Subject: Robot for unloading moulding machines from above

We supply handling equipment to builders of injection moulding and die-casting machines, who fit it into their own cells. They ask for a shelf-mounted six-axis industrial arm on its own pedestal, which stands beside the machine and reaches down into it. We expect to sell 400 a year.

It must carry 90 kg with the load's centre 240 mm beyond the tool flange and 270 mm beside its axis. The wrist centre must reach 2.8 m from the pedestal's middle. It must also reach a point 1.5 m out and 1 m below the arm's foot. There may be no dead sector round the pedestal. The three main axes need at least 95°/s and the wrist axes 230°/s, with a repeatability of ±0.1 mm. If power fails, every axis must hold its load.

The foot stands 1,450 mm above the floor, because the cells' guards are built to that height. The pedestal and all that is fixed to it must stay within 1.2 × 1.2 m. The whole must weigh under 2,000 kg, the limit of most of our customers' cranes. Tools fit to ISO 9409-1-125. Our separate control cabinet supplies the motors from 400 V. Expect spray and release agent, so IP65, at 10 to 55 °C.

Our works is a machine shop with plate work and assembly. Only one of its mills has the travel for large pieces, and tooling may cost 120,000 euros in all. We aim at a cost of 30,000 euros per arm with pedestal, without the cabinet.

# The design

**What 90 kg does to each joint**

With link arm and arm level and the wrist bent so that the load reaches farthest, its centre lies 1,150 + 1,200 + √(480² + 270²) = 2,901 mm from A2, so it asks 90 × 9.81 × 2.9 = 2.6 kNm there. Link arm, arm and wrist add about 4.3 kNm (395 kg at 1.1 m, an estimate to be weighed). A2 therefore holds 6.9 kNm at rest. A3 sees about 2.5 kNm, of which the load makes 1.5. At A4 and A5 the load's lever is at most √(480² + 270²) = 551 mm, which gives 486 Nm. A6 sees 90 × 9.81 × 0.27 = 238 Nm.

**Looking down past the pedestal**

The arm must work below its own foot. I put A2 750 mm ahead of A1 and only 590 above the foot. With the link arm 70° down, its inner edge passes the pedestal's top about 820 mm from the middle. The top plate's corner lies at 738, so the link arm clears it at every angle of A1. With A2 at 500 ahead, that edge would come to 570 and strike the corner.

A link arm of 1,150 and an arm of 1,200 then give 3,100 mm to the wrist centre. The low point in the brief is reached at about 22° on A2 and 81° on A3.

**One link arm, and no parallel rod**

A parallel rod would take the A3 motor off the arm, but it can't pass its dead points, and A3 is to swing through 275°. So A3 has its own drive at the elbow. The link arm runs on one side, which leaves the other free for the A2 motor. Its middle lies some 270 mm beside the arm's axis, and the load can lie 551 mm on the far side of that, so it is twisted by up to 187 × 9.81 × 0.27 + 90 × 9.81 × 0.82 = 1.2 kNm. That calls for a closed box section, cast hollow.

**Taking weight off A2**

The A2 drive gives 6.9 kNm continuously, which this moment would use up. A larger motor and reducer would cost more on every robot. A steel spring would have to store 22 kN × 0.44 m, or 9.7 kJ. At 195 J/kg that is 50 kg of wire.

I use a pulling cylinder with a gas accumulator instead. Bore 50 and rod 25 leave 1,473 mm², so 150 bar pulls 22 kN. With the link arm level, the lever is 209 mm and A2 is relieved of 4.6 kNm. At the bursting disc's 250 bar the pull is 37 kN, and the rod's weakest neck, 15.7 mm across, carries 190 MPa, or at most 345 with the thread's 30 kN preload, about half the yield of tempered 42CrMo4.

**A full turn, with a stop and a way for leads**

A fixed stop pin would block A1 at about 163° each way. Here the pin slides 111 mm each way in a guide, so A1 travels ±185°. The leads climb through an 80 mm plastic liner in the hollow A1 reducer. They twist over 730 mm between two clamped frames, about 253° a metre.

**Motors and reducers**

All six reducers are bought cycloidal units with their own main bearings. They are stiff and have little play, which the repeatability needs. A1 and A2 share one 7 kW motor type.

- A1: ratio 52 × 88/18 = 254. Its peak of 16 kNm brings about 2,700 kg m² of arm and load, and some 600 of its own rotor (both estimates), to 105°/s in 0.38 s.
- A2: ratio 256, 6.9 kNm against 2.3 at rest after balancing with the link arm level, and about 4 at worst, with the arm folded back over the column.
- A3: ratio 241, 4.2 kNm against 2.5.
- A4, A5, A6: 850, 900 and 520 Nm against 486, 486 and 238, to which the wrist's own weight adds a little.

Each motor has a brake that closes without power. On A2 it holds 45 × 256 = 11.5 kNm, enough even if the cylinder loses its gas.

**Three drives into one wrist**

The A4 and A5 motors sit on the arm's rear, where they help to balance it. Moving these two 8 kg motors to the wrist would add about 235 Nm at A3. Two 38 × 1.5 tubes carry their turning forward. A bare tube between couplings 871 mm apart whirls at about 8,300 rpm; its stubs and hubs lower that to an estimated 6,500, and the motors stop at 5,500. The jaw couplings also let the aluminium arm grow by about 0.4 mm more than the steel shafts over the 45 °C range.

A third long shaft would need another gear stage, so the small A6 motor sits inside the arm, straight on the wrist. Its shaft runs through the hollow A5 shaft, crosses A5 by mitre gears and goes down the swivel housing by three spur gears. The three wrist axes are therefore coupled, and the controller has to correct for it.

**Iron, aluminium and plate at 400 a year**

Dies for castings of this size would use up the tooling money, and fully welded links would cost too much labour. Sand castings need only patterns and core boxes. They ask for draft, 3 mm of stock on machined faces and openings for the cores.

Base frame, column, link arm and neck are ductile iron, with 14 mm walls in base and column. The arm is A356 with 9 mm walls: in iron the same shape would weigh 2.6 times as much, far out from A2. Both joint faces of the link arm are cut in one clamping, which saves time on the one large mill. Its hours for 400 sets of large pieces a year must still be worked out.

The pedestal is welded from 8 mm plate with a 25 mm top and a 20 mm floor. Welding warps it, so the four pads under the foot are milled afterwards. Round pieces are turned from bar or tube, and brackets and panels are laser-cut. Wrist drum, gear housing and A5 cover are turned from 6061 bar, which saves three patterns.

**Keeping spray out and oil in**

Gear rooms have FKM lip seals on the shafts and O-rings or liquid gasket at the flanges. The connector panels lie on foam, over blind nuts. The column is open at the top, so it has two drains and a collar that keeps water off the cable sleeve's seal.

One corrugated conduit takes the leads from column to arm. The A6 leads end at two sockets in the arm's wall, so the harness can be changed with the wrist in place.

**Building and servicing it**

Column, A1 reducer and base frame are joined first and craned onto the pedestal as one foot. The link arm follows with its reducer, then the A2 motor. The wrist's drum and neck are built up on a bench and fitted to the arm, and the swivel housing follows there. The arm is then screwed to the link arm. Counterbalance, connection boxes and harness come last. Mastering gauges and most oil plugs are reached from outside, A1's filling plug through the open column and its drain from inside the pedestal.

**Check against the brief**

- Load of 90 kg at the given offset: met at rest on every axis, by the torques above; the cycle is to be tested.
- Reach: met, 3,100 mm against 2,800. Low point: met, at the angles above.
- No dead sector: met, ±185°.
- Speed: met; the slowest main axis makes 105°/s against 95 and the slowest wrist axis 258°/s against 230.
- Holding without power: met on all axes by brake torque: 11.5 kNm on A2, 6.7 on A3, 1.4 on A4, 1.6 on A5 and 0.9 on A6, against 6.9, 2.5, 0.5, 0.5 and 0.2. A1 lifts nothing.
- Repeatability and IP65: to be tested. The motors must be ordered as IP65; their data don't say so yet.
- Foot height: met, 1,450 mm at the milled pads.
- Floor space: met without the cabinet's plugs. The top is 1,044 mm square, and the junction housing reaches about 555 from the middle, which uses 1,077 of 1,200. That the plugs fit in the rest is still to be drawn.
- Mass: not shown. 1,804 kg is an estimate, only 196 under the limit; to be weighed, and the castings lightened if it's over.
- Tool flange and 400 V: met, by a 125 mm circle of M10, a 160 mm spigot and 400 V motors.
- 10 to 55 °C: seals and couplings are chosen for it; to be tested. Servo motors are usually rated at 40 °C, so their torque at 55 must be had from the maker.
- Unit cost and tooling: not costed; quotes are needed before release. Sand castings, shared motors and turned wrist housings serve them.

Two weak spots remain. The A1 buffers take only a slow overrun: a hit at full speed and load, about 4.5 kJ in arm and load alone, ruins buffer, pin and guide. This stays open: either the buffers must take that energy, or the buyer, not yet asked, agrees to change those parts. The conduit's free loop passes close (13 mm) under the counterbalance's lug when A2 is far back, and needs a trial on the first robot. If it touches, the shelf's clamp must move.

design.py (build123d, millimetres) builds the pieces and their assembly, and ends with product, the parts list, where each made piece names the folder of its shop programs. Its other words: bodies: what moves as one, the first standing still; joins: how the copies of a body hold; joints: a tree, each at 0 in the pose drawn; stops: copies that meet at the end of a range; loops: pins that close a linkage; couples: gears, screws, belts and cables; followers: pushed along until they touch; springs: their two ends; cables: drawn only; order: each copy with the way it comes from, and how far; show: about six seconds of the product at work; stands: false if it is held, hung or bolted down; mounted: what a wall, door or bench holds; pushed: stays until it is moved on; yearly: how many are made in a year; spec: the ratings, loads, sizes and flows of such a product; drives: what moves each axis; tools: tool points with their payload; tolerances: datums, sizes and fits that matter, by piece. Part 1 of 6:

FILE: design.py
"""Shelf-mounted six-axis arm on its pedestal: 750 column, 1150 link arm, 1200 arm, in-line wrist."""

import math
from collections import namedtuple
from functools import cache

from build123d import *


# ---------------------------------------------------------------- axes
PEDESTAL_H = 1450
A2_X, A2_Z = 750, 590
LINK_L = 1150
ARM_L, ARM_DROP = 1200, 41
FLANGE_X = 240
BASE_TURN = -90  # the base frame's front looks toward -y
POSE = {"A1": 55, "A2": 33.5, "A3": 28, "A4": 0, "A5": 28.5, "A6": 0}
TRAVEL = {"A1": (-185, 185), "A2": (-120, 70), "A3": (-120, 155), "A4": (-350, 350), "A5": (-125, 125), "A6": (-350, 350)}

# ---------------------------------------------------------------- shop sizes
STOCK = 3  # machining stock on castings
DRAFT = 2
LEAD = 0.8  # lead-in chamfer
BREAK, BRUSHED = 0.5, 0.3  # by which cut edges are broken where a hand meets them: by a chamfer mill, and on the deburring brush
DRESSED_L = 35  # shorter edges on castings only lose their burr
CAST_BREAK = 1.5  # what is left of a cast chamfer round a face, once its stock is off
CAST_EDGE = STOCK + CAST_BREAK
SLIP, PUSH, PRESS = 0.04, 0.01, 0.02  # off and on a shaft's diameter
SHRINK = 0.03  # off the bore of a hub that is fitted at 180 C
REGISTER, CLOSE_REGISTER = 0.1, 0.04  # play of the large spigots of motors and reducers, and of those that set two shafts or bearings in line
PITCH = {3: 0.5, 4: 0.7, 5: 0.8, 6: 1, 8: 1.25, 10: 1.5, 12: 1.75, 16: 2, 20: 2.5, 24: 3}
CLEARANCE = {3: 3.4, 4: 4.5, 5: 5.5, 6: 6.6, 8: 9, 10: 11, 12: 13.5, 16: 17.5, 24: 26}
HEAD_D = {3: 5.5, 4: 7, 5: 8.5, 6: 10, 8: 13, 10: 16, 12: 18, 16: 24}

Holes = namedtuple("Holes", "name at spots d depth pitch through ream", defaults=(0, False, False))
Seat = namedtuple("Seat", "name at steps above lead spots", defaults=(STOCK + 3, LEAD, ((0, 0),)))  # steps: (diameter, depth), widest first
Post = namedtuple("Post", "name at d depth outer")  # a spigot, cut from its end
Ledge = namedtuple("Ledge", "name at d outer height")  # the back of a flange, cut from its other side
Groove = namedtuple("Groove", "name at d width")  # in a bore, below the plane
Flat = namedtuple("Flat", "name at width height above radius", defaults=(STOCK + 3, 10))
Notch = namedtuple("Notch", "name at length depth", defaults=(2,))  # a V of 90 degrees along the plane's x axis
Mouths = namedtuple("Mouths", "name at spots d")  # of holes, countersunk to break their edges
DOWEL_L = {6: 16, 10: 24}

ONE = [(0, 0)]


def top(z, x=0, y=0):
    return Plane((x, y, z), x_dir=(1, 0, 0), z_dir=(0, 0, 1))


def under(z, x=0, y=0):
    return Plane((x, y, z), x_dir=(1, 0, 0), z_dir=(0, 0, -1))


def left(y, x=0, z=0):
    return Plane((x, y, z), x_dir=(1, 0, 0), z_dir=(0, 1, 0))


def right(y, x=0, z=0):
    return Plane((x, y, z), x_dir=(1, 0, 0), z_dir=(0, -1, 0))


def front(x, y=0, z=0):
    return Plane((x, y, z), x_dir=(0, 1, 0), z_dir=(1, 0, 0))


def rear(x, y=0, z=0):
    return Plane((x, y, z), x_dir=(0, 1, 0), z_dir=(-1, 0, 0))


def rim(r, z):
    """On the +y side of a round piece, with its x along the axis."""
    return Plane((0, r, z), x_dir=(0, 0, 1), z_dir=(0, 1, 0))


def polar(r, angle):
    return r * math.cos(math.radians(angle)), r * math.sin(math.radians(angle))


def ring(r, count, start=None):
    """Evenly spaced places; they straddle the x axis unless start is given."""
    return [polar(r, (180 / count if start is None else start) + 360 * k / count) for k in range(count)]


def groups(r, middles, count, step):
    return [polar(r, middle + step * (k - (count - 1) / 2)) for middle in middles for k in range(count)]


def both(places):
    return [(x, side * y) for x, y in places for side in (1, -1)]


def corners(x, y):
    return both([(x, y), (-x, y)])


def tangent(r, angle, y, way, x=0, z=0):
    """A face beside a horizontal axis that looks round it: way 1 toward greater angles."""
    (u, v), (du, dv) = polar(r, angle), polar(way, angle + 90)
    return Plane((x + u, y, z + v), x_dir=(0, 1, 0), z_dir=(du, 0, dv))


def turned(at, angle, x=0, y=0):
    """The plane turned about its normal, then shifted along its own axes."""
    return Plane(at.location * Rot(0, 0, angle) * Pos(x, y))


def tapped(name, at, spots, size, depth, pitch=None, through=False):
    return Holes(name, at, spots, size, depth, pitch or PITCH[size], through)


def cleared(name, at, spots, size, depth):
    return Holes(name, at, spots, CLEARANCE[size], depth, through=True)


def dowel_holes(at, spots, d):
    return Holes("dowels", at, spots, d, DOWEL_L[d] / 2 + 1, ream=True)


def facing(spot):
    """The same place, seen from the face that lies against it."""
    return [(spot[0], -spot[1])]


def pilot_d(holes):
    return round(holes.d - holes.pitch + 0.001, 1)


def drill_depth(holes):
    return holes.depth + (0 if holes.through else 3 * holes.pitch)


# ---------------------------------------------------------------- features
def face_of(points, radius=0):
    """A closed outline; a point's third number is its own corner radius."""
    face = Face(Wire.make_polygon([p[:2] for p in points]))
    for p in points:
        if r := p[2] if len(p) > 2 else radius:
            face = face.fillet_2d(r, [min(face.vertices(), key=lambda v: math.dist((v.X, v.Y), p[:2]))])
    return face if face.normal_at().Z > 0 else -face


def oblong(width, height, radius=0, x=0, y=0):
    return face_of([(x + u * width / 2, y + v * height / 2) for u, v in ((1, 1), (-1, 1), (-1, -1), (1, -1))], radius)


def slot(length, width, x=0):
    with BuildSketch(mode=Mode.PRIVATE) as sketch:
        with Locations((x, 0)):
            SlotOverall(length, width)
    return sketch.face()


def disc(d, x=0, y=0):
    return Face(Wire.make_circle(d / 2, Plane((x, y, 0))))


def spun(profile, at=Plane.XY):
    """A half section of (radius, height) points, turned about the plane's normal."""
    return Solid.revolve(face_of(profile).moved(Plane.XZ.location), 360, Axis.Z).moved(at.location)


def turn(profile, at=Plane.XY, mode=Mode.ADD):
    revolve(face_of(profile).moved(at.location * Plane.XZ.location), Axis(at.origin, at.z_dir), mode=mode)


def pad(face, z0, z1, at=Plane.XY, mode=Mode.ADD):
    faces = face if isinstance(face, list) else [face]
    extrude([f.moved(at.offset(z0).location) for f in faces], z1 - z0, dir=at.z_dir, mode=mode)


def blend(sections, at=Plane.XY, mode=Mode.ADD, ruled=True):
    """A loft through (height, outline) pairs."""
    add(Solid.make_loft([face.outer_wire().moved(at.offset(z).location) for z, face in sections], ruled), mode=mode)


def cone(d, z0, z1, edge=0, draft=DRAFT):
    """The half section of a cast boss that is d across at its free end z1."""
    return [(0, z0), (d / 2 + abs(z1 - z0) * math.tan(math.radians(draft)), z0), (d / 2, z1, edge), (0, z1)]


def boss(width, height, radius, z0, z1, x=0, y=0, draft=DRAFT):
    """The two sections of a cast pad that is width by height at its free end z1."""
    grow = abs(z1 - z0) * math.tan(math.radians(draft))
    return [(z0, oblong(width + 2 * grow, height + 2 * grow, radius + grow, x, y)), (z1, oblong(width, height, radius, x, y))]


def faced_cone(d, z0, z1):
    """A round boss whose end is machined: a cast chamfer runs round it, so that the cutter leaves no square edge."""
    below = z1 - math.copysign(CAST_EDGE, z1 - z0)
    return [*cone(d, z0, z1)[:2], (d / 2, below), (d / 2 - CAST_EDGE, z1), (0, z1)]


def faced_end(width, height, radius, z, x=0):
    """The two sections of such a chamfer round a pad that rises to z."""
    return [(z - CAST_EDGE, oblong(width, height, radius, x)), (z, oblong(width - 2 * CAST_EDGE, height - 2 * CAST_EDGE, radius - CAST_EDGE, x))]


def faced_boss(width, height, radius, z0, z1, x=0, draft=DRAFT):
    return [boss(width, height, radius, z0, z1, x, draft=draft)[0], *faced_end(width, height, radius, z1, x)]


def hole_section(h):
    if h.through:
        return [(0, 0.5), (h.d / 2, 0.5), (h.d / 2, -h.depth - 0.5), (0, -h.depth - 0.5)]
    r, deep = pilot_d(h) / 2 if h.pitch else h.d / 2, drill_depth(h)
    thread = [(h.d / 2, -h.depth), (r, -h.depth)] if h.pitch else []
    return [(0, 0.5), (h.d / 2, 0.5), *thread, (r, -deep), (0, -deep - r * math.tan(math.radians(31)))]


def led_in(s, k):
    """The first bore of a seat has a lead-in, and so has each one under a wide shoulder."""
    return s.lead > 0 and (k == 1 or k > 1 and s.steps[k - 1][0] - s.steps[k][0] > 14)


def seat_section(s):
    points, level = [(0, s.above)], s.above
    for k, (d, depth) in enumerate(s.steps):
        points += [(d / 2 + s.lead, level), (d / 2, level - s.lead)] if led_in(s, k) else [(d / 2, level)]
        level = -depth
        points.append((d / 2, level))
    return [p for p, q in zip(points, points[1:] + [(0, level)]) if math.dist(p, q) > 1e-6] + [(0, level)]


def cutters(f):
    if isinstance(f, Flat):
        return [Solid.extrude(oblong(f.width, f.height, f.radius), (0, 0, f.above)).moved(f.at.location)]
    if isinstance(f, Notch):
        return [Solid.extrude(face_of([(0, -f.depth), (f.depth + 1, 1), (-f.depth - 1, 1)]).moved(front(-f.length / 2).location), (f.length, 0, 0)).moved(f.at.location)]
    if isinstance(f, Post):
        return [spun([(f.d / 2 - LEAD - 1, 1), (f.d / 2, -LEAD), (f.d / 2, -f.depth), (f.outer / 2, -f.depth), (f.outer / 2, 1)], f.at)]
    if isinstance(f, Groove):
        return [spun([(0, 0), (f.d / 2, 0), (f.d / 2, -f.width), (0, -f.width)], f.at)]
    if isinstance(f, Ledge):
        return [spun([(f.d / 2, 0), (f.outer / 2, 0), (f.outer / 2, f.height), (f.d / 2, f.height)], f.at)]
    if isinstance(f, Mouths):
        tool = spun([(0, 1), (f.d / 2 + BREAK + 1, 1), (f.d / 2 - 1, -BREAK - 1), (0, -BREAK - 1)])
    else:
        tool = spun(hole_section(f) if isinstance(f, Holes) else seat_section(f))
    return [tool.moved(f.at.location * Pos(x, y)) for x, y in f.spots]


def machine(*features):
    """Cuts the faces and seats, then the holes."""
    for drilled in (False, True):
        if tools := [tool for f in features if isinstance(f, Holes) == drilled for tool in cutters(f)]:
            add(tools, mode=Mode.SUBTRACT)


def wedge(r0, r1, start, end, grow):
    """The outline of a block between two radii and two angles."""
    return face_of([(x + dx, y + dy) for r, angle, side in ((r0 - grow, start, -1), (r1 + grow, start, -1), (r1 + grow, end, 1), (r0 - grow, end, 1))
                    for (x, y), (dx, dy) in [(polar(r, angle), polar(side * grow, angle + 90))]], 8)


# ---------------------------------------------------------------- sculpted bodies
ROUND_QUARTER = [(1, 0), (1, 0.331), (0.866, 0.631), (0.631, 0.866), (0.331, 1), (0, 1)]
SQUARE_QUARTER = [(1, 0), (1, 0.8), (1, 1), (1, 1), (0.8, 1), (0, 1)]


def section(x, z0, z1, y0, y1, full, parting, lean):
    """The outline across X, from an ellipse (full 0) to nearly square (1). Both halves lean in from the parting."""
    net = [(u + (p - u) * full, v + (q - v) * full) for (u, v), (p, q) in zip(ROUND_QUARTER, SQUARE_QUARTER)]
    middle, half, edges = (z0 + z1) / 2, (z1 - z0) / 2, []
    for k, (up, side) in enumerate(((1, y1), (-1, y1), (-1, y0), (1, y0))):
        narrow = min(abs(side - parting) * math.tan(math.radians(lean)) * min(1, 4 * full), 0.5 * half)
        points = [(x, parting + (side - parting) * v, middle + up * u * (half - narrow * v)) for u, v in net]
        edges.append(Edge.make_bezier(*(points[::-1] if k % 2 else points)))
    return Wire(edges)


def even(rows, count):
    """Rows at even steps, on curves that pass through the given ones and never overshoot them."""
    steps = [math.hypot(b[0] - a[0], max(abs(v - u) for u, v in zip(a[1:5], b[1:5]))) for a, b in zip(rows, rows[1:])]
    rates = [[(v - u) / h for u, v in zip(a, b)] for a, b, h in zip(rows, rows[1:], steps)]
    slopes = [rates[0], *([2 * p * q / (p + q) if p * q > 0 else 0 for p, q in zip(a, b)] for a, b in zip(rates, rates[1:])), rates[-1]]
    out = []
    for i in range(count):
        s, k = i * sum(steps) / (count - 1), 0
        while k < len(steps) - 1 and s > steps[k]:
            s, k = s - steps[k], k + 1
        t, h = s / steps[k], steps[k]
        out.append([(1 + 2 * t) * (1 - t) ** 2 * a + t * (1 - t) ** 2 * h * p + t * t * (3 - 2 * t) * b + t * t * (t - 1) * h * q
                    for a, b, p, q in zip(rows[k], rows[k + 1], slopes[k], slopes[k + 1])])
    return out


def barrel(row, y0, y1):
    """Rows that close a body round a joint's axis; at the tip it reaches from y0 to y1."""
    x, z0, z1, ya, yb, full = row
    middle, r = (z0 + z1) / 2, (z1 - z0) / 2
    return [(x + c * r, middle - s * r, middle + s * r, ya + (y0 - ya) * c, yb + (y1 - yb) * c, full) for s, c in (polar(1, a) for a in (0, 15, 30, 45, 58, 70, 82))]


def body(rows, parting=0, lean=DRAFT, count=24):
    """A smooth solid along X through rows (x, z0, z1, y0, y1, full)."""
    return Solid.make_loft([section(*row, parting, lean) for row in even(rows, count)])


def inside(rows, wall):
    return [(x, z0 + wall, z1 - wall, y0 + wall, y1 - wall, full) for x, z0, z1, y0, y1, full in rows]


def casting(skin, cores, cuts, dressed=()):
    """dressed: the cuts that a hand can meet, whose long edges are broken with a deburring brush."""
    add(skin)
    for core in cores:
        add(core, mode=Mode.SUBTRACT)
    if dressed:
        add([tool for f in cuts if f.name in dressed for tool in cutters(f)], mode=Mode.SUBTRACT)
        chamfer(edges(Select.NEW).filter_by(lambda edge: edge.length > DRESSED_L), BRUSHED)
    machine(*(f for f in cuts if f.name not in dressed))


# ---------------------------------------------------------------- motors
Plug = namedtuple("Plug", "thread pitch d length")
LARGE_PLUG, POWER_PLUG, RESOLVER_PLUG = Plug(40, 1.5, 48, 90), Plug(23, 1, 27, 56), Plug(17, 1, 21, 50)
Motor = namedtuple("Motor", "size length flange spigot circle screw shaft_d shaft_l key rotor_d plug play", defaults=(REGISTER,))
MAIN_MOTOR = Motor(190, 255, 16, 180, 215, 12, 32, 58, 10, 112, LARGE_PLUG, CLOSE_REGISTER)
A3_MOTOR = Motor(155, 230, 13, 130, 165, 10, 32, 58, 10, 92, LARGE_PLUG, CLOSE_REGISTER)
WRIST_MOTOR = Motor(114, 205, 10, 110, 130, 8, 24, 50, 8, 68, POWER_PLUG)
A6_MOTOR = Motor(100, 170, 10, 80, 100, 6, 19, 40, 6, 58, POWER_PLUG)  # inside the arm, on the wrist
SPIGOT_H = 3.5
Key = namedtuple("Key", "width height shaft hub")  # DIN 6885, with its depths in shaft and hub
KEYS = {5: Key(5, 5, 3, 2.3), 6: Key(6, 6, 3.5, 2.8), 8: Key(8, 7, 4, 3.3), "8 low": Key(8, 5, 3.1, 2.1), 10: Key(10, 8, 5, 3.3), 14: Key(14, 9, 5.5, 3.8)}
PLUG_THREAD, PLUG_DEPTH = (16, 1.5), 15  # oil plugs DIN 908 and mastering gauges
GAUGE_NOSE, GAUGE_REACH, NOTCH_GAP = 12, 52, 2  # a gauge's feeler drops from its nose into a notch on the next link
NOTCH_REACH = GAUGE_REACH + NOTCH_GAP
MASTERING = {"A1": 33, "A2": -90, "A3": 130}  # where gauge and notch meet; the wrist's axes meet at 0
BUFFER_D, BUFFER_H, BUFFER_STUD = 44, 28, 10

# ---------------------------------------------------------------- cycloidal reducers: z = 0 at the carrier's face, the body below
# spigots centre each reducer on its two links; a diamond pin at the case and one at the carrier clock it
Reducer = namedtuple("Reducer", "carrier_d length pilot_d bore body_d flange_d flange_from flange_to spigot_d case_spots case_screw carrier_spots carrier_screw dowel case_pin carrier_pin play", defaults=(REGISTER,))
A1_GEAR = Reducer(380, 120, 240, 152, 412, 472, 49, 127, 390, ring(220, 18), 16, ring(155, 18), 16, 10, (220, 0), (155, 0))
A2_GEAR = Reducer(310, 115, 200, 70, 330, 380, 28, 60, 330, ring(177, 24), 12, ring(138, 24), 12, 10, (177, 0), (138, 0), CLOSE_REGISTER)
A3_GEAR = Reducer(270, 100, 140, 62, 296, 360, 10, 73, 290, ring(166, 32), 12, ring(118, 24) + groups(93, (0, 120, 240), 4, 17), 12, 10, (166, 0), (118, 0), CLOSE_REGISTER)
A4_GEAR = Reducer(178, 54, 90, 52, 196, 196, 3, 48, 110, groups(87, (0, 180), 7, 18), 8, ring(80, 24), 8, 6, polar(87, 9), (80, 0))
WRIST_CIRCLE = ring(63, 24)
A6_GEAR = Reducer(144, 63, 100, 42, 156, 198, 17, 39, 156, groups(89, (45, 135, 225, 315), 5, 11), 8, WRIST_CIRCLE[:11] + WRIST_CIRCLE[12:], 8, 6, (89, 0), WRIST_CIRCLE[11])
A5_GEAR = A6_GEAR._replace(flange_from=31, flange_to=53, play=CLOSE_REGISTER)
PILOT_H, POCKET_W = 5, 30  # the A1 case has a pocket between each two screws
ANVIL_WAY, END_CAP_T = 30, 4  # at the back of the A5 and A6 reducers an anvil reaches the input while its mitre is pressed on; an end cap then seals the way
CORD, CORD_GROOVE = 2.5, (3.3, 1.9)  # O-rings lie in the faces that close an oil room, 2 clear of the spigot
REDUCTION = {"A1": 52, "A2": 256, "A3": 241, "A4": 27, "A5": 31, "A6": 101}

# ---------------------------------------------------------------- base frame
FOOT, FOOT_CORNER, FOOT_H, FOOT_RELIEF = 830, 130, 32, 8
BOLT_R, BOLT_SPREAD = 460, 16
BOLT_SPOTS = groups(BOLT_R, (45, 135, 225, 315), 2, BOLT_SPREAD)
PIN_SPOTS, PIN_D, FOOT_EARTH = ring(BOLT_R, 2, 45), 20, groups(BOLT_R, (135,), 2, 5.5)
BASE_H, BASE_WALL = 225, 14
HUMP = [(FOOT_H - 2, 350, 335, 190, 190, 410), (168, 262, 236, 168, 112, 384), (181, 250, 226, 162, 104, 375), (186, 230, 208, 152, 92, 358)]  # z, nose x, shoulder x, y, side x, y
FORK_Y, FORK_Z, FORK_W, FORK_H = 287, 126, 166, 72
BASE_PAD_X, BASE_PAD_Z = -345, 112  # face for the junction housing
JUNCTION_SPOTS = corners(105, 42)
FRAME_EARTH = (-105, 0)
SLEEVE_D, SLEEVE_BORE, SLEEVE_Z, LINER_SEAT, LINER_BORE = 100, 88, (192, 424), (90, 24), 80
A1_DRAIN = under(195, 68)
TRAIL_X, TRAIL_D, TRAIL_HEAD, TRAIL_STROKE = -266, 50, 100, 111  # the trailing pin, which lets A1 pass 180 and stops it at 187
TRACK_Z, TRACK_W, GUIDE_Z, GUIDE_W, GUIDE_Y, GUIDE_POST = 182, 72, 200, 104, 186, (84, 40)
GUIDE_SPOTS = corners(20, GUIDE_Y)
TOWER_Z, TOWER_T, TOWER_W = 312, 22, 300  # the wall behind the trailing pin, which bears its cover
TOWER_SPOTS, TOWER_PINS = [(BASE_PAD_X + TOWER_T / 2, y) for y in (-134, -45, 45, 134)], both([(BASE_PAD_X + TOWER_T / 2, 105)])

# ---------------------------------------------------------------- rotating column
COLUMN_Z = BASE_H + A1_GEAR.flange_to
COLUMN_WALL, COLUMN_FLOOR = 14, (390, 410)
COLUMN_ROWS = [(-318, 440, 622, -104, 92, 0.5), (-285, 405, 655, -148, 132, 0.5), (-220, 374, 671, -176, 174, 0.55), (-110, 357, 677, -192, 206, 0.55),
               (10, 356, 679, -192, 216, 0.55), (150, 356, 683, -180, 204, 0.55), (280, 360, 695, -162, 188, 0.55), (420, 386, 722, -134, 176, 0.55),
               (560, 394, 763, -104, 172, 0.55), (670, 389, 789, -84, 172, 0.55), *barrel((A2_X, 385, 795, -72, 172, 0.55), -50, 150)]
COLUMN_RING = [(0, COLUMN_Z - STOCK), (238 - CAST_EDGE, COLUMN_Z - STOCK), (238, COLUMN_Z + CAST_BREAK), (238, 368, 12), (222, 400, 60), (196, 480), (0, 480)]
COLUMN_SCOOP = [(0, STOCK), (268, STOCK, 60), (335, 85, 200), (450, 215), (450, 300), (0, 300)]  # the link arm's hub swings here
COLUMN_WINDOW = [(125, 614, 14), (-130, 624, 60), (-205, 580, 22), (-55, 492, 26)]
BEAD_R, COLUMN_BEADS = 20, [[(290, 133, 647), (230, 155, 633), (140, 182, 599), (60, 197, 551), (-20, 199, 498), (-75, 190, 462), (-120, 173, 436)],
                            [(-105, 177, 440), (-150, 178, 456), (-200, 165, 469), (-242, 147, 481)]]  # the middles of the ridge along the window and of the rib under it
COLUMN_DRAINS = [under(359, 270), under(378, -249)]  # at the lowest points ahead of the floor and behind it
COLLAR_Z, GRIP_X, GRIP_Z, GRIP_SPOTS = 420, -90, 490, both([(0, 22)])  # a collar keeps the floor's water off the sleeve seal, and a pad bears the leads' bracket
FEED_WEB_X, FEED_WEB_W, FEED_WEB_Z = 200, 76, 456  # a web from the A1 motor's pad to the right wall, through which a riser feeds the pad
NOSE_BORE, A2_MOTOR_Y = 306, 45
A1_TEETH, A1_MODULE, A1_GEAR_Z = (18, 88), 3, (350, 380)
A1_MOTOR_X, A1_MOTOR_Z = A1_MODULE * sum(A1_TEETH) / 2, 460
PIVOT_X, PIVOT_Y, ROD_Y = -270, -214, -240
SHELF_PAD_Y, SHELF_PAD_Z, SHELF_SPOTS = -243, 384, [(-75, 0), (75, 0)]
CONDUIT_EXIT = (-246, 458)
BOX_PAD_X, BOX_PAD_Z, BOX_SPOTS = -328, 456, corners(54, 26)
A1_PLUG = top(COLUMN_FLOOR[1] - 2, *polar(100, 120))
A1_GAUGE_R, A1_GAUGE_AT, A2_GAUGE_R, A2_GAUGE_AT, A2_NOTCH_Y = 252, 117, 258, 55, -56
A1_GAUGE = top(402, *polar(A1_GAUGE_R, A1_GAUGE_AT))
A2_PLUGS = [top(804, A2_X, 16), under(388, A2_X, 16)]
SIDE_HOLES, SIDE_FACES, SIDE_WALL = [(-25, 0), (25, 0)], [left(197, 160, 552), right(-173, 160, 552)], 22  # for fork-lift brackets
OPTION_PAD, OPTION_SPOTS = left(152, -282, 484), [(-19, 0), (19, 0)]
A2_STOP_R, A2_STOP_Y, A2_STOP_AT, A2_BUFFER_AT, A2_LUG_AT = 230, -88, (196, 238), 66, -43

# ---------------------------------------------------------------- link arm
LINK_PARTING = -200
LINK_ROWS = [(-40, -212, 276, -332, -75, 0.8), (30, -212, 280, -343, -70, 0.8), (85, -207, 254, -353, -72, 0.8), (140, -199, 200, -362, -80, 0.75),
             (220, -187, 163, -372, -98, 0.7), (350, -166, 134, -380, -135, 0.7), (520, -141, 116, -382, -160, 0.7), (700, -126, 113, -380, -168, 0.7),
             (860, -128, 122, -367, -168, 0.7), (1000, -143, 143, -340, -168, 0.75), (1090, -156, 156, -317, -168, 0.8), *barrel((LINK_L, -160, 160, -302, -168, 0.8), -258, -168)]
LINK_ROOM = [(-12, -150, 148, -326, -146, 0.75), (60, -194, 152, -337, -143, 0.75), (140, -186, 156, -350, -140, 0.7), (260, -169, 141, -358, -134, 0.65), (380, -150, 120, -363, -152, 0.65), (520, -130, 105, -364, -171, 0.65),
             (700, -115, 102, -363, -179, 0.65), (860, -117, 111, -355, -180, 0.65), (1000, -128, 128, -328, -189, 0.7), (1080, -100, 100, -300, -192, 0.7)]
HUB_R, HUB_Y, HUB_FLOOR = 192, -A2_GEAR.flange_to, (-124, -138)
LUG_X, LUG_Z, LUG_R = 30, 220, 50
PIN_SIZE, FORK_GAP, LUG_INNER_Y, LUG_PLATE_Y = 40, 52, -184, -322
LINK_PADS, LINK_PAD_Y, LINK_PAD_SPOTS = (184, 874), -372, [(0, 15), (0, -15)]
HOLDER_Y, HOLDER_Z, HOLDER_RISE, HOLDER_HEADS = -344, 45, 60, right(LINK_PAD_Y + 9, LINK_PADS[0])  # the conduit's clamp inside the link arm, screwed on through the first pad
GROOVE_R, GROOVE_ROWS = 44, [(190, -369, 2), (330, -373, 17), (510, -373, 24), (690, -373, 17), (830, -371, 2)]  # x, y of its floor, z
ELBOW_Y, BOWL_D, BOWL_Y = -158, 272, -186
A3_STOP_R, A3_STOP_Y, A3_BUFFERS_AT = 214, -122, (30, -10)
A3_LUG_AT, A3_LUG_Y, A3_LUG_SPOTS = 172.5, -102, both([(-14, 10), (-16, 27)])

# ---------------------------------------------------------------- arm
ARM_REAR, ARM_END, ARM_D, ARM_BORE, ARM_WALL = -215, 756, 230, 196, 9
ARM_ROWS = [(ARM_REAR - STOCK, -190, 110, -74, 76, 0.75), (-120, -192, 142, -80, 94, 0.75), (0, -191, 160, -82, 108, 0.75), (130, -181, 148, -86, 104, 0.7), (290, -165, 108, -92, 92, 0.55),
            (470, -155, 81, -95, 95, 0.3), (600, -155, 74, -106, 106, 0.1), (715, -155.5, 73.5, -114.5, 114.5, 0)]
A3_CASE_Y, A3_MOTOR_Y, A3_WALL_Y = ELBOW_Y + A3_GEAR.flange_to, 120, (-52, -30)
ARM_PADS, ARM_PAD_SPOTS = ((-165, 184), (212, 174)), [(0, -25), (0, 0), (0, 25)]
CLAMP_X, CLAMP_PAD_X, CLAMP_PAD_Z, CLAMP_SPOTS = 283, 330, 112, [(0, -22), (0, 22)]
A3_GAUGE_R, A3_GAUGE_AT = 236, A3_LUG_AT + MASTERING["A3"] - 360
A3_PLUG_AT, A3_EAR_R = 78.75, 200  # the plug's oil way runs between two case screws
ARM_RIBS = [[(362, -92, 58, 48), (500, -84, 36, 44), (748, -76, 34, 26)], [(70, 118, -62, 46), (170, 108, -72, 38), (280, 88, -82, 24)]]  # x, y of the crest, z, height
A6_CABLE_HOLE, SOCKET_FACE_Y, SOCKET_PLATE_D, SOCKET_PLATE_SPOTS = (330, -ARM_DROP), 98, 96, ring(41, 4)  # the A6 motor's leads end in two sockets here
A6_SOCKETS = [(POWER_PLUG, 20, 15, 9), (RESOLVER_PLUG, 16, -19, 7)]  # plug, thread in the plate, x, the lead's diameter
GUIDE_WEBS_X, GUIDE_WEB_T, GUIDE_WEB_BORE = (-146, 685), 14, 42  # two webs hold each connecting shaft by its hubs, within 1 of its axis, while the wrist or a motor is off
WRIST_PIN = (106, 0)  # a diamond pin clocks the wrist on the arm

# ---------------------------------------------------------------- wrist, measured from the point where A4, A5 and A6 meet
WRIST_X = ARM_END - ARM_L
DRUM_X, HOUSING_X = -345, -288  # front faces of the wrist drum and of the gear housing
A6_MOTOR_X, A4_FACE_X, A6_FACE_X, A5_FACE_Y = -460, -240, 203, 66
WRIST_SPOTS = groups(106, (45, 135, 225, 315), 5, 9)
WRIST_TEETH, WRIST_MODULE, WRIST_GEAR_W = (17, 63), 2, 15
SHAFT_Z = WRIST_MODULE * sum(WRIST_TEETH) / 2
A5_GEAR_X, A4_GEAR_X, GEAR_ROOM_X = -340, -322, -305
NECK_FLANGE_D, NECK_FLANGE_T, NECK_HEAD_R, NECK_DISC_Y = 188, 25, 50, 46
NECK_ROWS = [(-218, -63, 63, -64, 64, 0.1), (-170, -52.5, 52.5, -56, 57, 0.2), (-110, -46, 46, -50, 54, 0.3), (-70, -45, 45, -49, 56, 0.35), (-38, -47, 47, -49, 56, 0.35), (-6, -47.5, 47.5, -49, 56, 0.35)]
A5_PAD_D, A5_PAD_H, A5_PAD_SEATS = 24, 6, [top(43.5, -86), under(-43.5, -86)]  # the swivel housing meets these buffers at 126
A5_SPOTS = groups(63, (0,), 16, 15)
SIDE_TEETH, IDLER_TEETH, SIDE_MODULE, SIDE_GEAR_Y = 19, 31, 2, (-101, -112)  # small wheels keep the pitch line under 10 m/s
IDLER_X = (SIDE_TEETH + IDLER_TEETH) * SIDE_MODULE / 2
COUNTER_X = 2 * IDLER_X
SIDE_BEARINGS, SIDE_BORE, BEVEL_SEAT_D = (-45, -68), 47, 68
CLIP_Y, CLIP_GROOVE, SHAFT_GROOVE = -82, (49.5, 1.85), (16.2, 1.1)  # circlips DIN 472 47 and DIN 471 17
BEVEL_CLIP_X, BEVEL_GROOVE, IDLER_GROOVE, PIN_GROOVE = -57.05, (71, 2.65), (37, 1.6), (14.3, 1.1)  # DIN 472 68, 472 35, 471 15
HUB_GROOVE, RECESS_GROOVE, SNAP_RING_W = (43.8, 1.6), (38.2, 1.6), 2.3  # snap rings SW 45 and SB 37: they have no lugs, since what lies beside them turns
IDLER_PIN_D, IDLER_TIP_D, IDLER_SEATS_Y, IDLER_PIN_DEPTH = 15, 12, (-99, -120.5), 6.5
SUPPORT_Y, COLLAR_Y, COLLAR_D = -76, -66, 65  # the cheek's bearing, and behind it the collar on which its seal runs
RING_R, RING_Y = 113, 140
CHEEK_Y, CHEEK_FLOOR, COVER_Y, COVER_T, SIDE_ROOM_R = -90, -97, -115, 15, 46
COVER_OUTLINE = [(-86, 82, 80), (-86, -82, 80), (40, -82, 200), (163, -66, 36), (163, 66, 36), (40, 82, 200)]
COVER_SPOTS, CHEEK_SPOTS = both([(-58, 38), (3, 67)]), both([(76, 59), (140, 48)])
A5_GAUGE_X, COVER_PLUG_X, COVER_SEAT_Y = -68, -8, COVER_Y - 13
CHEEK_PIN = (114, 60)  # the cheek centres itself on its bearing before its screws are tightened, and this diamond pin only clocks it
SWIVEL_SCREW, TYPE_FIELD, TYPE_L, TYPE_W = top(64, 126, -76), right(-48, -134), 60, 22
A5_COVER_SPOTS = ring(106, 8)
TOOL_D, TOOL_CIRCLE, TOOL_SPIGOT, TOOL_BORE = 192, 125, 160, 80  # ISO 9409-1-125, with eleven M10


# ================================================================ castings
def hump_face(nose, x1, y1, x2, y2, less=0):
    quarter = [(nose - less, 0, 300), (x1 - less, y1 - less / 2, 120), (x2 - less / 2, y2 - less, 30)]
    half = [*quarter, *((-x, y, r) for x, y, r in quarter[::-1])]
    return face_of([*half, *((x, -y, r) for x, y, r in half[-2:0:-1])])


def foot_face(grow=0):
    a, b = FOOT / 2 + grow, FOOT / 2 - FOOT_CORNER + grow / 2
    return face_of([(a, b), (b, a), (-b, a), (-a, b), (-a, -b), (-b, -a), (b, -a), (a, -b)], 30)


@cache
def base_skin():
    with BuildPart() as skin:
        blend([(FOOT_RELIEF, foot_face()), (FOOT_H - 1, foot_face(-1)), (FOOT_H + 2, foot_face(-4))])
        for angle in (45, 135, 225, 315):
            blend(boss(62, 168, 24, FOOT_RELIEF + 2, -STOCK, BOLT_R - 2), Plane.XY.rotated((0, 0, angle)))
        blend([(z, hump_face(*sizes)) for z, *sizes in HUMP])
        turn([(0, 176), (238, 176), (212, 203, 20), (194, BASE_H + STOCK), (0, BASE_H + STOCK)])
        blend([(70, oblong(110, 176, 24, 246)), (212, oblong(102, 124, 20, 246)), (218, oblong(92, 114, 16, 246))])
        blend(boss(130, 300, 20, FOOT_H - 4, TRACK_Z - 2, BASE_PAD_X - STOCK + 65, draft=1))
        blend(boss(TRACK_W, 2 * GUIDE_Y, 10, FOOT_H - 4, TRACK_Z + STOCK, TRAIL_X, draft=1))
        blend(boss(TOWER_T + STOCK, TOWER_W, 6, FOOT_H - 4, TOWER_Z + STOCK, BASE_PAD_X + (TOWER_T - STOCK) / 2, draft=1))
        for side in (1, -1):
            blend(boss(*GUIDE_POST, 10, FOOT_H - 4, GUIDE_Z + STOCK, TRAIL_X, side * GUIDE_Y, draft=1.5))
    return skin.part


@cache
def base_cores():
    with BuildPart() as room:
        blend([(-40, hump_face(*HUMP[0][1:], BASE_WALL + 4)), (FOOT_H, hump_face(*HUMP[0][1:], BASE_WALL + 2)), (168, hump_face(*HUMP[1][1:], BASE_WALL))])
        pad([oblong(FOOT, BASE_WALL, y=side * 195) for side in (1, -1)], FOOT_RELIEF + 4, BASE_H, mode=Mode.SUBTRACT)  # inner walls of the fork slots
        turn([(0, 150), (180, 150), (176, 192, 6), (46, 192), (46, BASE_H + 40), (0, BASE_H + 40)])
        blend(boss(110, 200, 20, 50, 166, BASE_PAD_X + 72, draft=1))
        pad([oblong(FORK_W, FORK_H, 22, side * FORK_Y, FORK_Z) for side in (1, -1)], -330, 330, front(0))
        pad(oblong(150, 64, 24), -40, 20, rear(BASE_PAD_X, z=BASE_PAD_Z))
        blend([(z, oblong(depth, width, 4, BASE_PAD_X - depth / 2)) for z, depth, width in ((FOOT_H + 2, 56, 328), (TOWER_Z + 8, 48, 314))])  # leaves the junction housing's face upright
    return [room.part]


def plug_hole(name, at, wall=None):
    return tapped(name, at, ONE, PLUG_THREAD[0], wall or PLUG_DEPTH, PLUG_THREAD[1], bool(wall))


def gauge_holes(at, wall):
    return [plug_hole("mastering gauge", at), Holes("gauge's way", at, ONE, GAUGE_NOSE + 1, wall, through=True)]


BASE_BOLTS = cleared("bolt holes", top(FOOT_H), BOLT_SPOTS, 24, FOOT_H)
BASE_SCREWS = cleared("carrier screws", under(195), A1_GEAR.carrier_spots, 16, BASE_H - 195)
BASE_CUTS = [Seat("A1 seat", top(BASE_H), [(410, 0), (A1_GEAR.pilot_d, PILOT_H + 1), (SLEEVE_D, 36)]),
             Seat("bolt seats", top(FOOT_H), [(48, 0)], spots=BOLT_SPOTS),
             *(Flat("foot pad", Plane(Plane.XY.rotated((180, 0, 0)).location * Rot(0, 0, angle) * Pos(BOLT_R - 2, 0)), 80, 186) for angle in (45, 135, 225, 315)),
             Seat("screw seats", under(195), [(28, 0)], spots=A1_GEAR.carrier_spots),
             BASE_BOLTS, BASE_SCREWS, Holes("locating pins", top(FOOT_H + 2), PIN_SPOTS, PIN_D, FOOT_H + 2, through=True, ream=True),
             Flat("pin track", top(TRACK_Z, TRAIL_X + 8), TRACK_W + 20, 2 * TRAIL_STROKE + TRAIL_HEAD + 4, 24),
             *(Flat("guide seat", top(GUIDE_Z, TRAIL_X, side * GUIDE_Y), GUIDE_POST[0] + 8, 64) for side in (1, -1)), tapped("guide screws", top(GUIDE_Z, TRAIL_X), GUIDE_SPOTS, 16, 28),
             Seat("drain seat", A1_DRAIN, [(28, 0)]), plug_hole("oil drain", A1_DRAIN, 24),
             dowel_holes(top(BASE_H), facing(A1_GEAR.carrier_pin), A1_GEAR.dowel),
             Flat("cover face", top(TOWER_Z, TOWER_SPOTS[0][0]), TOWER_T + 52, TOWER_W + 24), tapped("cover screws", top(TOWER_Z), TOWER_SPOTS, 8, 17), dowel_holes(top(TOWER_Z), TOWER_PINS, 6),
             Seat("earth seats", top(FOOT_H), [(22, 0)], spots=FOOT_EARTH), tapped("earth screws", top(FOOT_H), FOOT_EARTH, 8, 15),
             tapped("junction screws", rear(BASE_PAD_X, z=BASE_PAD_Z), [*JUNCTION_SPOTS, FRAME_EARTH], 8, 16)]


def make_base_frame():
    with BuildPart() as base:
        casting(base_skin(), base_cores(), BASE_CUTS)
    return base.part


NOSE, PIVOT = right(0, A2_X, A2_Z), right(PIVOT_Y, PIVOT_X, A2_Z)
A2_BUFFER_FACES = [tangent(A2_STOP_R + 10, A2_STOP_AT[1], A2_STOP_Y, 1, A2_X, A2_Z), tangent(A2_STOP_R, A2_BUFFER_AT, A2_STOP_Y, 1)]  # on the column, on the link arm
A2_NOTCH = turned(right(A2_NOTCH_Y, A2_X, A2_Z), A2_GAUGE_AT - MASTERING["A2"], A2_GAUGE_R)
A1_MOTOR_SEAT, A2_MOTOR_SEAT = top(A1_MOTOR_Z, A1_MOTOR_X), left(A2_MOTOR_Y, A2_X, A2_Z)


def motor_spots(motor):
    return ring(motor.circle / 2, 4)


@cache
def column_skin():
    with BuildPart() as skin:
        add(body(COLUMN_ROWS, lean=5, count=34))
        turn(COLUMN_SCOOP, NOSE, Mode.SUBTRACT)
        turn(COLUMN_RING)
        for bead in COLUMN_BEADS:
            add(Solid.make_loft([Wire.make_circle(BEAD_R, Plane(middle, (0, -1, 0), (1, 0, 0))) for middle in bead]))
        turn(cone(98, 0, -PIVOT_Y + STOCK, 4), right(0, PIVOT_X, A2_Z))
        blend(boss(56, 70, 16, 0, 196, PIVOT_X + 22, A2_Z + 46), right(0))
        blend(boss(200, 40, 14, 100, -SHELF_PAD_Y + STOCK, 0, SHELF_PAD_Z), right(0))
        blend([(y, oblong(100, h, 12, BOX_PAD_X - STOCK + 50, BOX_PAD_Z)) for y, h in ((-84, 86), (0, 92), (84, 86))], right(0))
        blend(boss(92, 48, 10, 120, 244, A1_GAUGE.origin.X, 24 - STOCK - A1_GAUGE.origin.Z), left(0))
        plug_boss = A2_X, 21 - STOCK - A2_PLUGS[0].origin.Z
        blend([(-STOCK, oblong(40, 36, 6, *plug_boss)), *boss(44, 40, 8, 0, 40, *plug_boss)], left(0))
        blend(faced_boss(66, 26, 8, -70, STOCK), OPTION_PAD)
        turn(cone(26, A2_NOTCH_Y, STOCK), A2_NOTCH)
        blend([(y, wedge(A2_STOP_R - 8, A2_STOP_R + 32, *A2_STOP_AT, grow)) for y, grow in ((0, 6), (-A2_STOP_Y + 24, 2))], NOSE)  # the A2 stop
    return skin.part


@cache
def column_cores():
    with BuildPart() as room:
        add(body([(-296, 442, 626, -112, 100, 0.5), *inside(COLUMN_ROWS[2:8], COLUMN_WALL), (570, 408, 752, -90, 160, 0.55), (680, 403, 776, -70, 158, 0.55)], lean=5, count=18))
        turn(cone(NOSE_BORE + 2 * COLUMN_WALL + 10, -220, 120, draft=0), NOSE, Mode.SUBTRACT)
        turn([(r + COLUMN_WALL * (r > 0), h - COLUMN_WALL - 4, *rest) for r, h, *rest in COLUMN_SCOOP], NOSE, Mode.SUBTRACT)
        turn([(0, 340), (240, 340), (240, COLUMN_FLOOR[1], 4), (66, COLUMN_FLOOR[1], 3), (64, COLLAR_Z, 3), (0, COLLAR_Z)], mode=Mode.SUBTRACT)
        blend(boss(28, 72, 8, 400, COLLAR_Z, GRIP_X), mode=Mode.SUBTRACT)
        blend(boss(196, 196, 30, 400, A1_MOTOR_Z + STOCK, A1_MOTOR_X), mode=Mode.SUBTRACT)
        pad(oblong(FEED_WEB_W, FEED_WEB_Z - BASE_H, 12, FEED_WEB_X, (FEED_WEB_Z + BASE_H) / 2), 80, 200, right(0), Mode.SUBTRACT)
        turn(cone(84, 260, 112), right(0, PIVOT_X, A2_Z), Mode.SUBTRACT)
        for at in SIDE_FACES:
            pad(slot(80, 30), -SIDE_WALL, 10, at, Mode.SUBTRACT)
        turn([(0, 90), (24, 90), (24, 160), (PIN_SIZE / 2 - STOCK, 160), (PIN_SIZE / 2 - STOCK, 260), (0, 260)], right(0, PIVOT_X, A2_Z))
        blend(boss(500, 256, 100, 800, 620, 125))
        pad(face_of(COLUMN_WINDOW), -250, 250, right(0))
        turn(cone(76, 80, 230, draft=-DRAFT)[::-1], right(0, *CONDUIT_EXIT))
        pad(disc(44), -40, 50, rear(BOX_PAD_X, z=BOX_PAD_Z))
        turn([(0, 310), (242, 310), (242, COLUMN_Z - STOCK), (191, COLUMN_Z - STOCK), (191, COLUMN_FLOOR[0], 6), (52, COLUMN_FLOOR[0]), (52, 430), (0, 430)])
        pad(disc(72, A1_MOTOR_X), COLUMN_FLOOR[0] - 10, A1_MOTOR_Z + 10)
        pad(oblong(56, 96, 20, 100, A2_Z), 540, 630, front(0))  # the A2 motor's leads pass here
        turn([(0, -40), (36, -40), (36, A2_MOTOR_Y + STOCK), (NOSE_BORE / 2, A2_MOTOR_Y + STOCK), (NOSE_BORE / 2 + 5, 210), (0, 210)], left(0, A2_X, A2_Z))
    return [room.part]


COLUMN_SCREWS = cleared("A2 carrier screws", A2_MOTOR_SEAT, A2_GEAR.carrier_spots, 12, A2_MOTOR_Y)

COLUMN_CUTS = [Seat("A1 seat", under(COLUMN_Z), [(490, 0), (A1_GEAR.spigot_d, 8)]),
               Seat("sleeve seal", under(COLUMN_FLOOR[0]), [(120 + 2 * LEAD, 0), (120, 12), (108, COLLAR_Z - COLUMN_FLOOR[0] + 2)], above=2),
               Seat("A1 motor seat", A1_MOTOR_SEAT, [(252, 0), (MAIN_MOTOR.spigot, 4), (80, 22)]),
               Seat("A2 seat", NOSE, [(330, 0), (A2_GEAR.pilot_d, PILOT_H + 1)]),
               Seat("A2 motor seat", A2_MOTOR_SEAT, [(302, 0), (MAIN_MOTOR.spigot, 4), (80, 22)]),
               Seat("pivot seat", PIVOT, [(104, 0), (PIN_SIZE - 2 * PRESS, 56)]),
               Seat("plug seat", A1_PLUG, [(28, 0)]), Flat("gauge face", left(206, A1_GAUGE.origin.X, A1_GAUGE.origin.Z + 11), 112, 22, 42),
               plug_hole("oil plug", A1_PLUG, 19), *gauge_holes(A1_GAUGE, 52), Seat("notch face", A2_NOTCH, [(34, 0)]), Notch("mastering notch", A2_NOTCH, 34),
               *(cut for side, at in zip(("left", "right"), SIDE_FACES) for cut in (Seat(f"{side} spot faces", at, [(22, 0)], 12, spots=SIDE_HOLES), tapped("fork-lift screws", at, SIDE_HOLES, 12, SIDE_WALL, through=True))),
               Flat("option face", OPTION_PAD, 78, 38, 16), tapped("option screws", OPTION_PAD, OPTION_SPOTS, 8, 15),
               dowel_holes(under(COLUMN_Z), facing(A1_GEAR.case_pin), A1_GEAR.dowel), dowel_holes(NOSE, facing(A2_GEAR.carrier_pin), A2_GEAR.dowel),
               *(cut for name, at in zip(("plug seat", "drain seat"), A2_PLUGS)
                 for cut in (Seat(name, at, [(28, 0)]), plug_hole("oil plug", at), Holes("oil way", at, ONE, 13, abs(at.origin.Z - A2_Z) - 34, through=True))),
               Flat("buffer face", turned(right(A2_STOP_Y + 24, A2_X, A2_Z), A2_STOP_AT[1], A2_STOP_R + 10, 11), 88, 22, 56), tapped("buffer stud", A2_BUFFER_FACES[0], ONE, BUFFER_STUD, 18),
               Flat("shelf face", right(SHELF_PAD_Y, 0, SHELF_PAD_Z), 224, 60),
               Flat("box face", under(BOX_PAD_Z + 48, BOX_PAD_X - 11), 22, 196, 96),
               COLUMN_SCREWS, tapped("A1 case screws", under(COLUMN_Z), A1_GEAR.case_spots, 16, 28),
               tapped("A1 motor screws", A1_MOTOR_SEAT, motor_spots(MAIN_MOTOR), 12, 24),
               tapped("A2 motor screws", A2_MOTOR_SEAT, motor_spots(MAIN_MOTOR), 12, 24),
               *(Holes("drain", at, ONE, 14, 32, through=True) for at in COLUMN_DRAINS), tapped("bracket screws", top(COLLAR_Z, GRIP_X), GRIP_SPOTS, 8, 14),
               tapped("shelf screws", right(SHELF_PAD_Y, 0, SHELF_PAD_Z), SHELF_SPOTS, 10, 20),
               tapped("box screws", rear(BOX_PAD_X, z=BOX_PAD_Z), BOX_SPOTS, 6, 12)]


def make_rotating_column():
    with BuildPart() as column:
        casting(column_skin(), column_cores(), COLUMN_CUTS, ["gauge face", "notch face", "buffer face", "left spot faces", "right spot faces", "fork-lift screws"])
    return column.part


ELBOW, LUG = left(ELBOW_Y, LINK_L), turned(right(LUG_PLATE_Y, LUG_X, LUG_Z), 40)
A2_GAUGE = turned(right(A2_NOTCH_Y - NOTCH_REACH), A2_GAUGE_AT, A2_GAUGE_R)
A3_LUG = turned(left(A3_LUG_Y, LINK_L), -A3_LUG_AT, A3_STOP_R + 5)
LINK_MOUTH = [(-200, 400), (LUG_X + 4, 400), (LUG_X + 4, LUG_Z + LUG_R + 2), (LUG_X - LUG_R - 4, LUG_Z + LUG_R + 2, LUG_R), (-10, 160, 200), (54, 10, 300), (54, -260), (-200, -260)]


@cache
def link_skin():
    with BuildPart() as skin:
        add(body(LINK_ROWS, LINK_PARTING, lean=6, count=44))
        pad(face_of(LINK_MOUTH), 0, 420, right(0), Mode.SUBTRACT)
        pad(face_of([(40, 178), (LUG_INNER_Y, 178, 34), (LUG_INNER_Y - 4, 320), (40, 320)]), -80, 260, front(0), Mode.SUBTRACT)
        for side in (1, -1):
            add(Solid.make_loft([Wire.make_circle(GROOVE_R, Plane((x, y - GROOVE_R, side * z), (0, -1, 0), (1, 0, 0))) for x, y, z in GROOVE_ROWS]), mode=Mode.SUBTRACT)
        blend([(y, wedge(HUB_R + 6, 340, -88, A2_LUG_AT + 3, grow)) for y, grow in ((40, 3), (-A2_STOP_Y + 32, 0))], right(0), Mode.SUBTRACT)  # the column's stop passes here
        turn([(0, -HUB_Y - STOCK), (HUB_R - 3 - CAST_EDGE, -HUB_Y - STOCK), (HUB_R - 3, CAST_BREAK - HUB_Y), (HUB_R + 1, -LINK_PARTING), (HUB_R - 3, 4 - LINK_PARTING), (0, 4 - LINK_PARTING)], right(0))
        turn(faced_cone(292, LINK_PARTING + 10, ELBOW_Y + STOCK), left(0, LINK_L))
        for x in LINK_PADS:
            blend(faced_boss(36, 124, 16, 330, -LINK_PAD_Y + STOCK, x, draft=12), right(0))
        blend(faced_boss(47, 87, 22, 280, -LUG_PLATE_Y + STOCK, draft=4), LUG.offset(LUG_PLATE_Y))
        blend(boss(76, 36, 8, LINK_PARTING, A2_STOP_Y + 25, A2_STOP_R - 13, 18 - STOCK), turned(left(0), -A2_BUFFER_AT))
        blend(boss(64, 36, 8, LINK_PARTING, A2_STOP_Y + 22, A2_STOP_R - 14, -18, draft=1), turned(left(0), -A2_LUG_AT))  # meets the column's buffer at 72
        blend(faced_boss(60, 76, 10, LINK_PARTING - A3_LUG_Y, STOCK), A3_LUG)  # both A3 buffers meet this lug
        blend(boss(96, 36, 17, A2_GAUGE.origin.Y - LINK_PARTING, A2_GAUGE.origin.Y - HUB_Y + 2, -30, draft=1), A2_GAUGE)
    return skin.part


@cache
def link_cores():
    with BuildPart() as room:
        add(body(LINK_ROOM, LINK_PARTING - 20, lean=6, count=20))
        turn(cone(2 * HUB_R, 40, -HUB_FLOOR[1] + 1), right(0), Mode.SUBTRACT)
        pad(oblong(90, 44, 16, 40, -198), 130, 6 - LINK_PARTING, right(0), Mode.SUBTRACT)  # the hub's rim runs into the lower wall at full thickness
        blend(boss(38, 112, 8, -LINK_PAD_Y, -HOLDER_Y, LINK_PADS[0], 26), right(0), Mode.SUBTRACT)
        turn([(0, -HUB_FLOOR[1]), (166, -HUB_FLOOR[1], 12), (170, 206), (0, 206)], right(0))
        turn([(0, -BOWL_Y + STOCK), (BOWL_D / 2, -BOWL_Y + STOCK), (BOWL_D / 2 + 10, 390), (0, 390)], right(0, LINK_L))
        r = A3_GEAR.pilot_d / 2 - 6
        turn([(0, 200), (r + 2 + CAST_EDGE, 200), (r + 2 + CAST_EDGE, STOCK - BOWL_Y), (r + 2, -BOWL_Y - CAST_BREAK), (r, 120), (0, 120)], right(0, LINK_L))
        pad(face_of([(-60, 150), (LUG_X + 62, 150, 30), (LUG_X + 66, 310), (-60, 310)]), -ROD_Y - FORK_GAP / 2 + STOCK, -ROD_Y + FORK_GAP / 2 - STOCK, right(0))  # the eye's fork
        pad(face_of([(-60, 70), (LUG_X + 68, 70), (LUG_X + 48, 178, 14), (-60, 178)]), -ROD_Y - 37, -ROD_Y + 37, right(0))  # room for the bellows
    with BuildPart() as scoop:  # the mastering probe goes on here
        pad(oblong(70, 46, 18, 16), 0, 200, A2_GAUGE)
    with BuildPart() as hub:
        bore = A2_GEAR.spigot_d / 2
        turn([(0, 20), (bore - STOCK, 20), (bore - STOCK, 10 - HUB_Y), (bore + 2, 14 - HUB_Y), (bore + 2, -HUB_FLOOR[0], 3), (0, -HUB_FLOOR[0])], right(0))
    return [room.part, hub.part, scoop.part]


LINK_SCREWS = cleared("A3 carrier screws", right(BOWL_Y, LINK_L), A3_GEAR.carrier_spots, 12, ELBOW_Y - BOWL_Y)
LUG_SPOTS, CLAMP_POCKET_D = [(0, 33), (0, -33)], 12
LINK_CUTS = [Seat("A2 seat", left(HUB_Y), [(392, 0), (A2_GEAR.spigot_d, 16)]),
             Seat("A3 seat", ELBOW, [(304, 0), (A3_GEAR.pilot_d, PILOT_H + 1)]),
             Seat("bowl floor", right(BOWL_Y, LINK_L), [(BOWL_D - 2, 0)]),
             Flat("pin plate seat", LUG, 50, 90, 34, 24), Holes("balancer pin", LUG, ONE, PIN_SIZE, LUG_INNER_Y - LUG_PLATE_Y + 8, through=True, ream=True), Seat("lead-in", LUG, [(PIN_SIZE + 2 * LEAD, 0), (PIN_SIZE, 2)]),
             *(Flat("fork", top(LUG_Z - 43, LUG_X - 4, ROD_Y + side * (FORK_GAP - 21) / 2), 132, 21, 104) for side in (1, -1)),
             *gauge_holes(A2_GAUGE, GAUGE_REACH - 2), Flat("notch face", A3_LUG, 80, 96), Notch("mastering notch", A3_LUG, 68), tapped("range stop screws", A3_LUG, A3_LUG_SPOTS, 10, 18),
             dowel_holes(left(HUB_Y), facing(A2_GEAR.case_pin), A2_GEAR.dowel), dowel_holes(ELBOW, facing(A3_GEAR.carrier_pin), A3_GEAR.dowel),
             *(Flat("load pad", right(LINK_PAD_Y, x), 56, 144) for x in LINK_PADS),
             Flat("buffer face", turned(left(A2_STOP_Y - 25), -A2_BUFFER_AT, A2_STOP_R + 6, -11), 80, 22, 56), tapped("buffer stud", A2_BUFFER_FACES[1], ONE, BUFFER_STUD, 18),
             LINK_SCREWS, tapped("A2 case screws", left(HUB_Y), A2_GEAR.case_spots, 12, 24),
             tapped("pin plate screws", LUG, LUG_SPOTS, 8, 16),
             Seat("clamp screw pockets", HOLDER_HEADS, [(CLAMP_POCKET_D, 0)], above=10 + STOCK, spots=LINK_PAD_SPOTS), cleared("clamp screws", HOLDER_HEADS, LINK_PAD_SPOTS, 6, HOLDER_Y - HOLDER_HEADS.origin.Y),
             tapped("load screws", right(LINK_PAD_Y, LINK_PADS[1]), LINK_PAD_SPOTS, 8, 10),
             *(Mouths("pad mouths", right(LINK_PAD_Y, x), LINK_PAD_SPOTS, d) for x, d in zip(LINK_PADS, (CLAMP_POCKET_D, 8)))]


def make_link_arm():
    with BuildPart() as link:
        casting(link_skin(), link_cores(), LINK_CUTS, ["pin plate seat", "buffer face", "balancer pin"])
    return link.part


ARM_FACE = front(ARM_END, z=-ARM_DROP)
A3_MOTOR_SEAT = left(A3_MOTOR_Y)
WRIST_MOTOR_SEATS = [rear(ARM_REAR, z=side * SHAFT_Z - ARM_DROP) for side in (1, -1)]
A3_EAR, A3_GAUGE = right(A3_CASE_Y + 4, *polar(A3_EAR_R + 2, A3_PLUG_AT)), turned(left(A3_LUG_Y + NOTCH_REACH), -A3_GAUGE_AT, A3_GAUGE_R)
A3_OIL_WAY = Plane((0, -55, 0), x_dir=(0, 1, 0), z_dir=(polar(1, A3_PLUG_AT)[0], 0, polar(1, A3_PLUG_AT)[1])).offset(A3_EAR_R + 21)  # closed by a screw with thread sealant
SOCKET_FACE = left(SOCKET_FACE_Y, *A6_CABLE_HOLE)
SHAFT_SPOTS = both([(0, SHAFT_Z)])
A3_BUFFER_FACES = [tangent(A3_STOP_R, angle, A3_STOP_Y, way) for angle, way in zip(A3_BUFFERS_AT, (1, -1))]
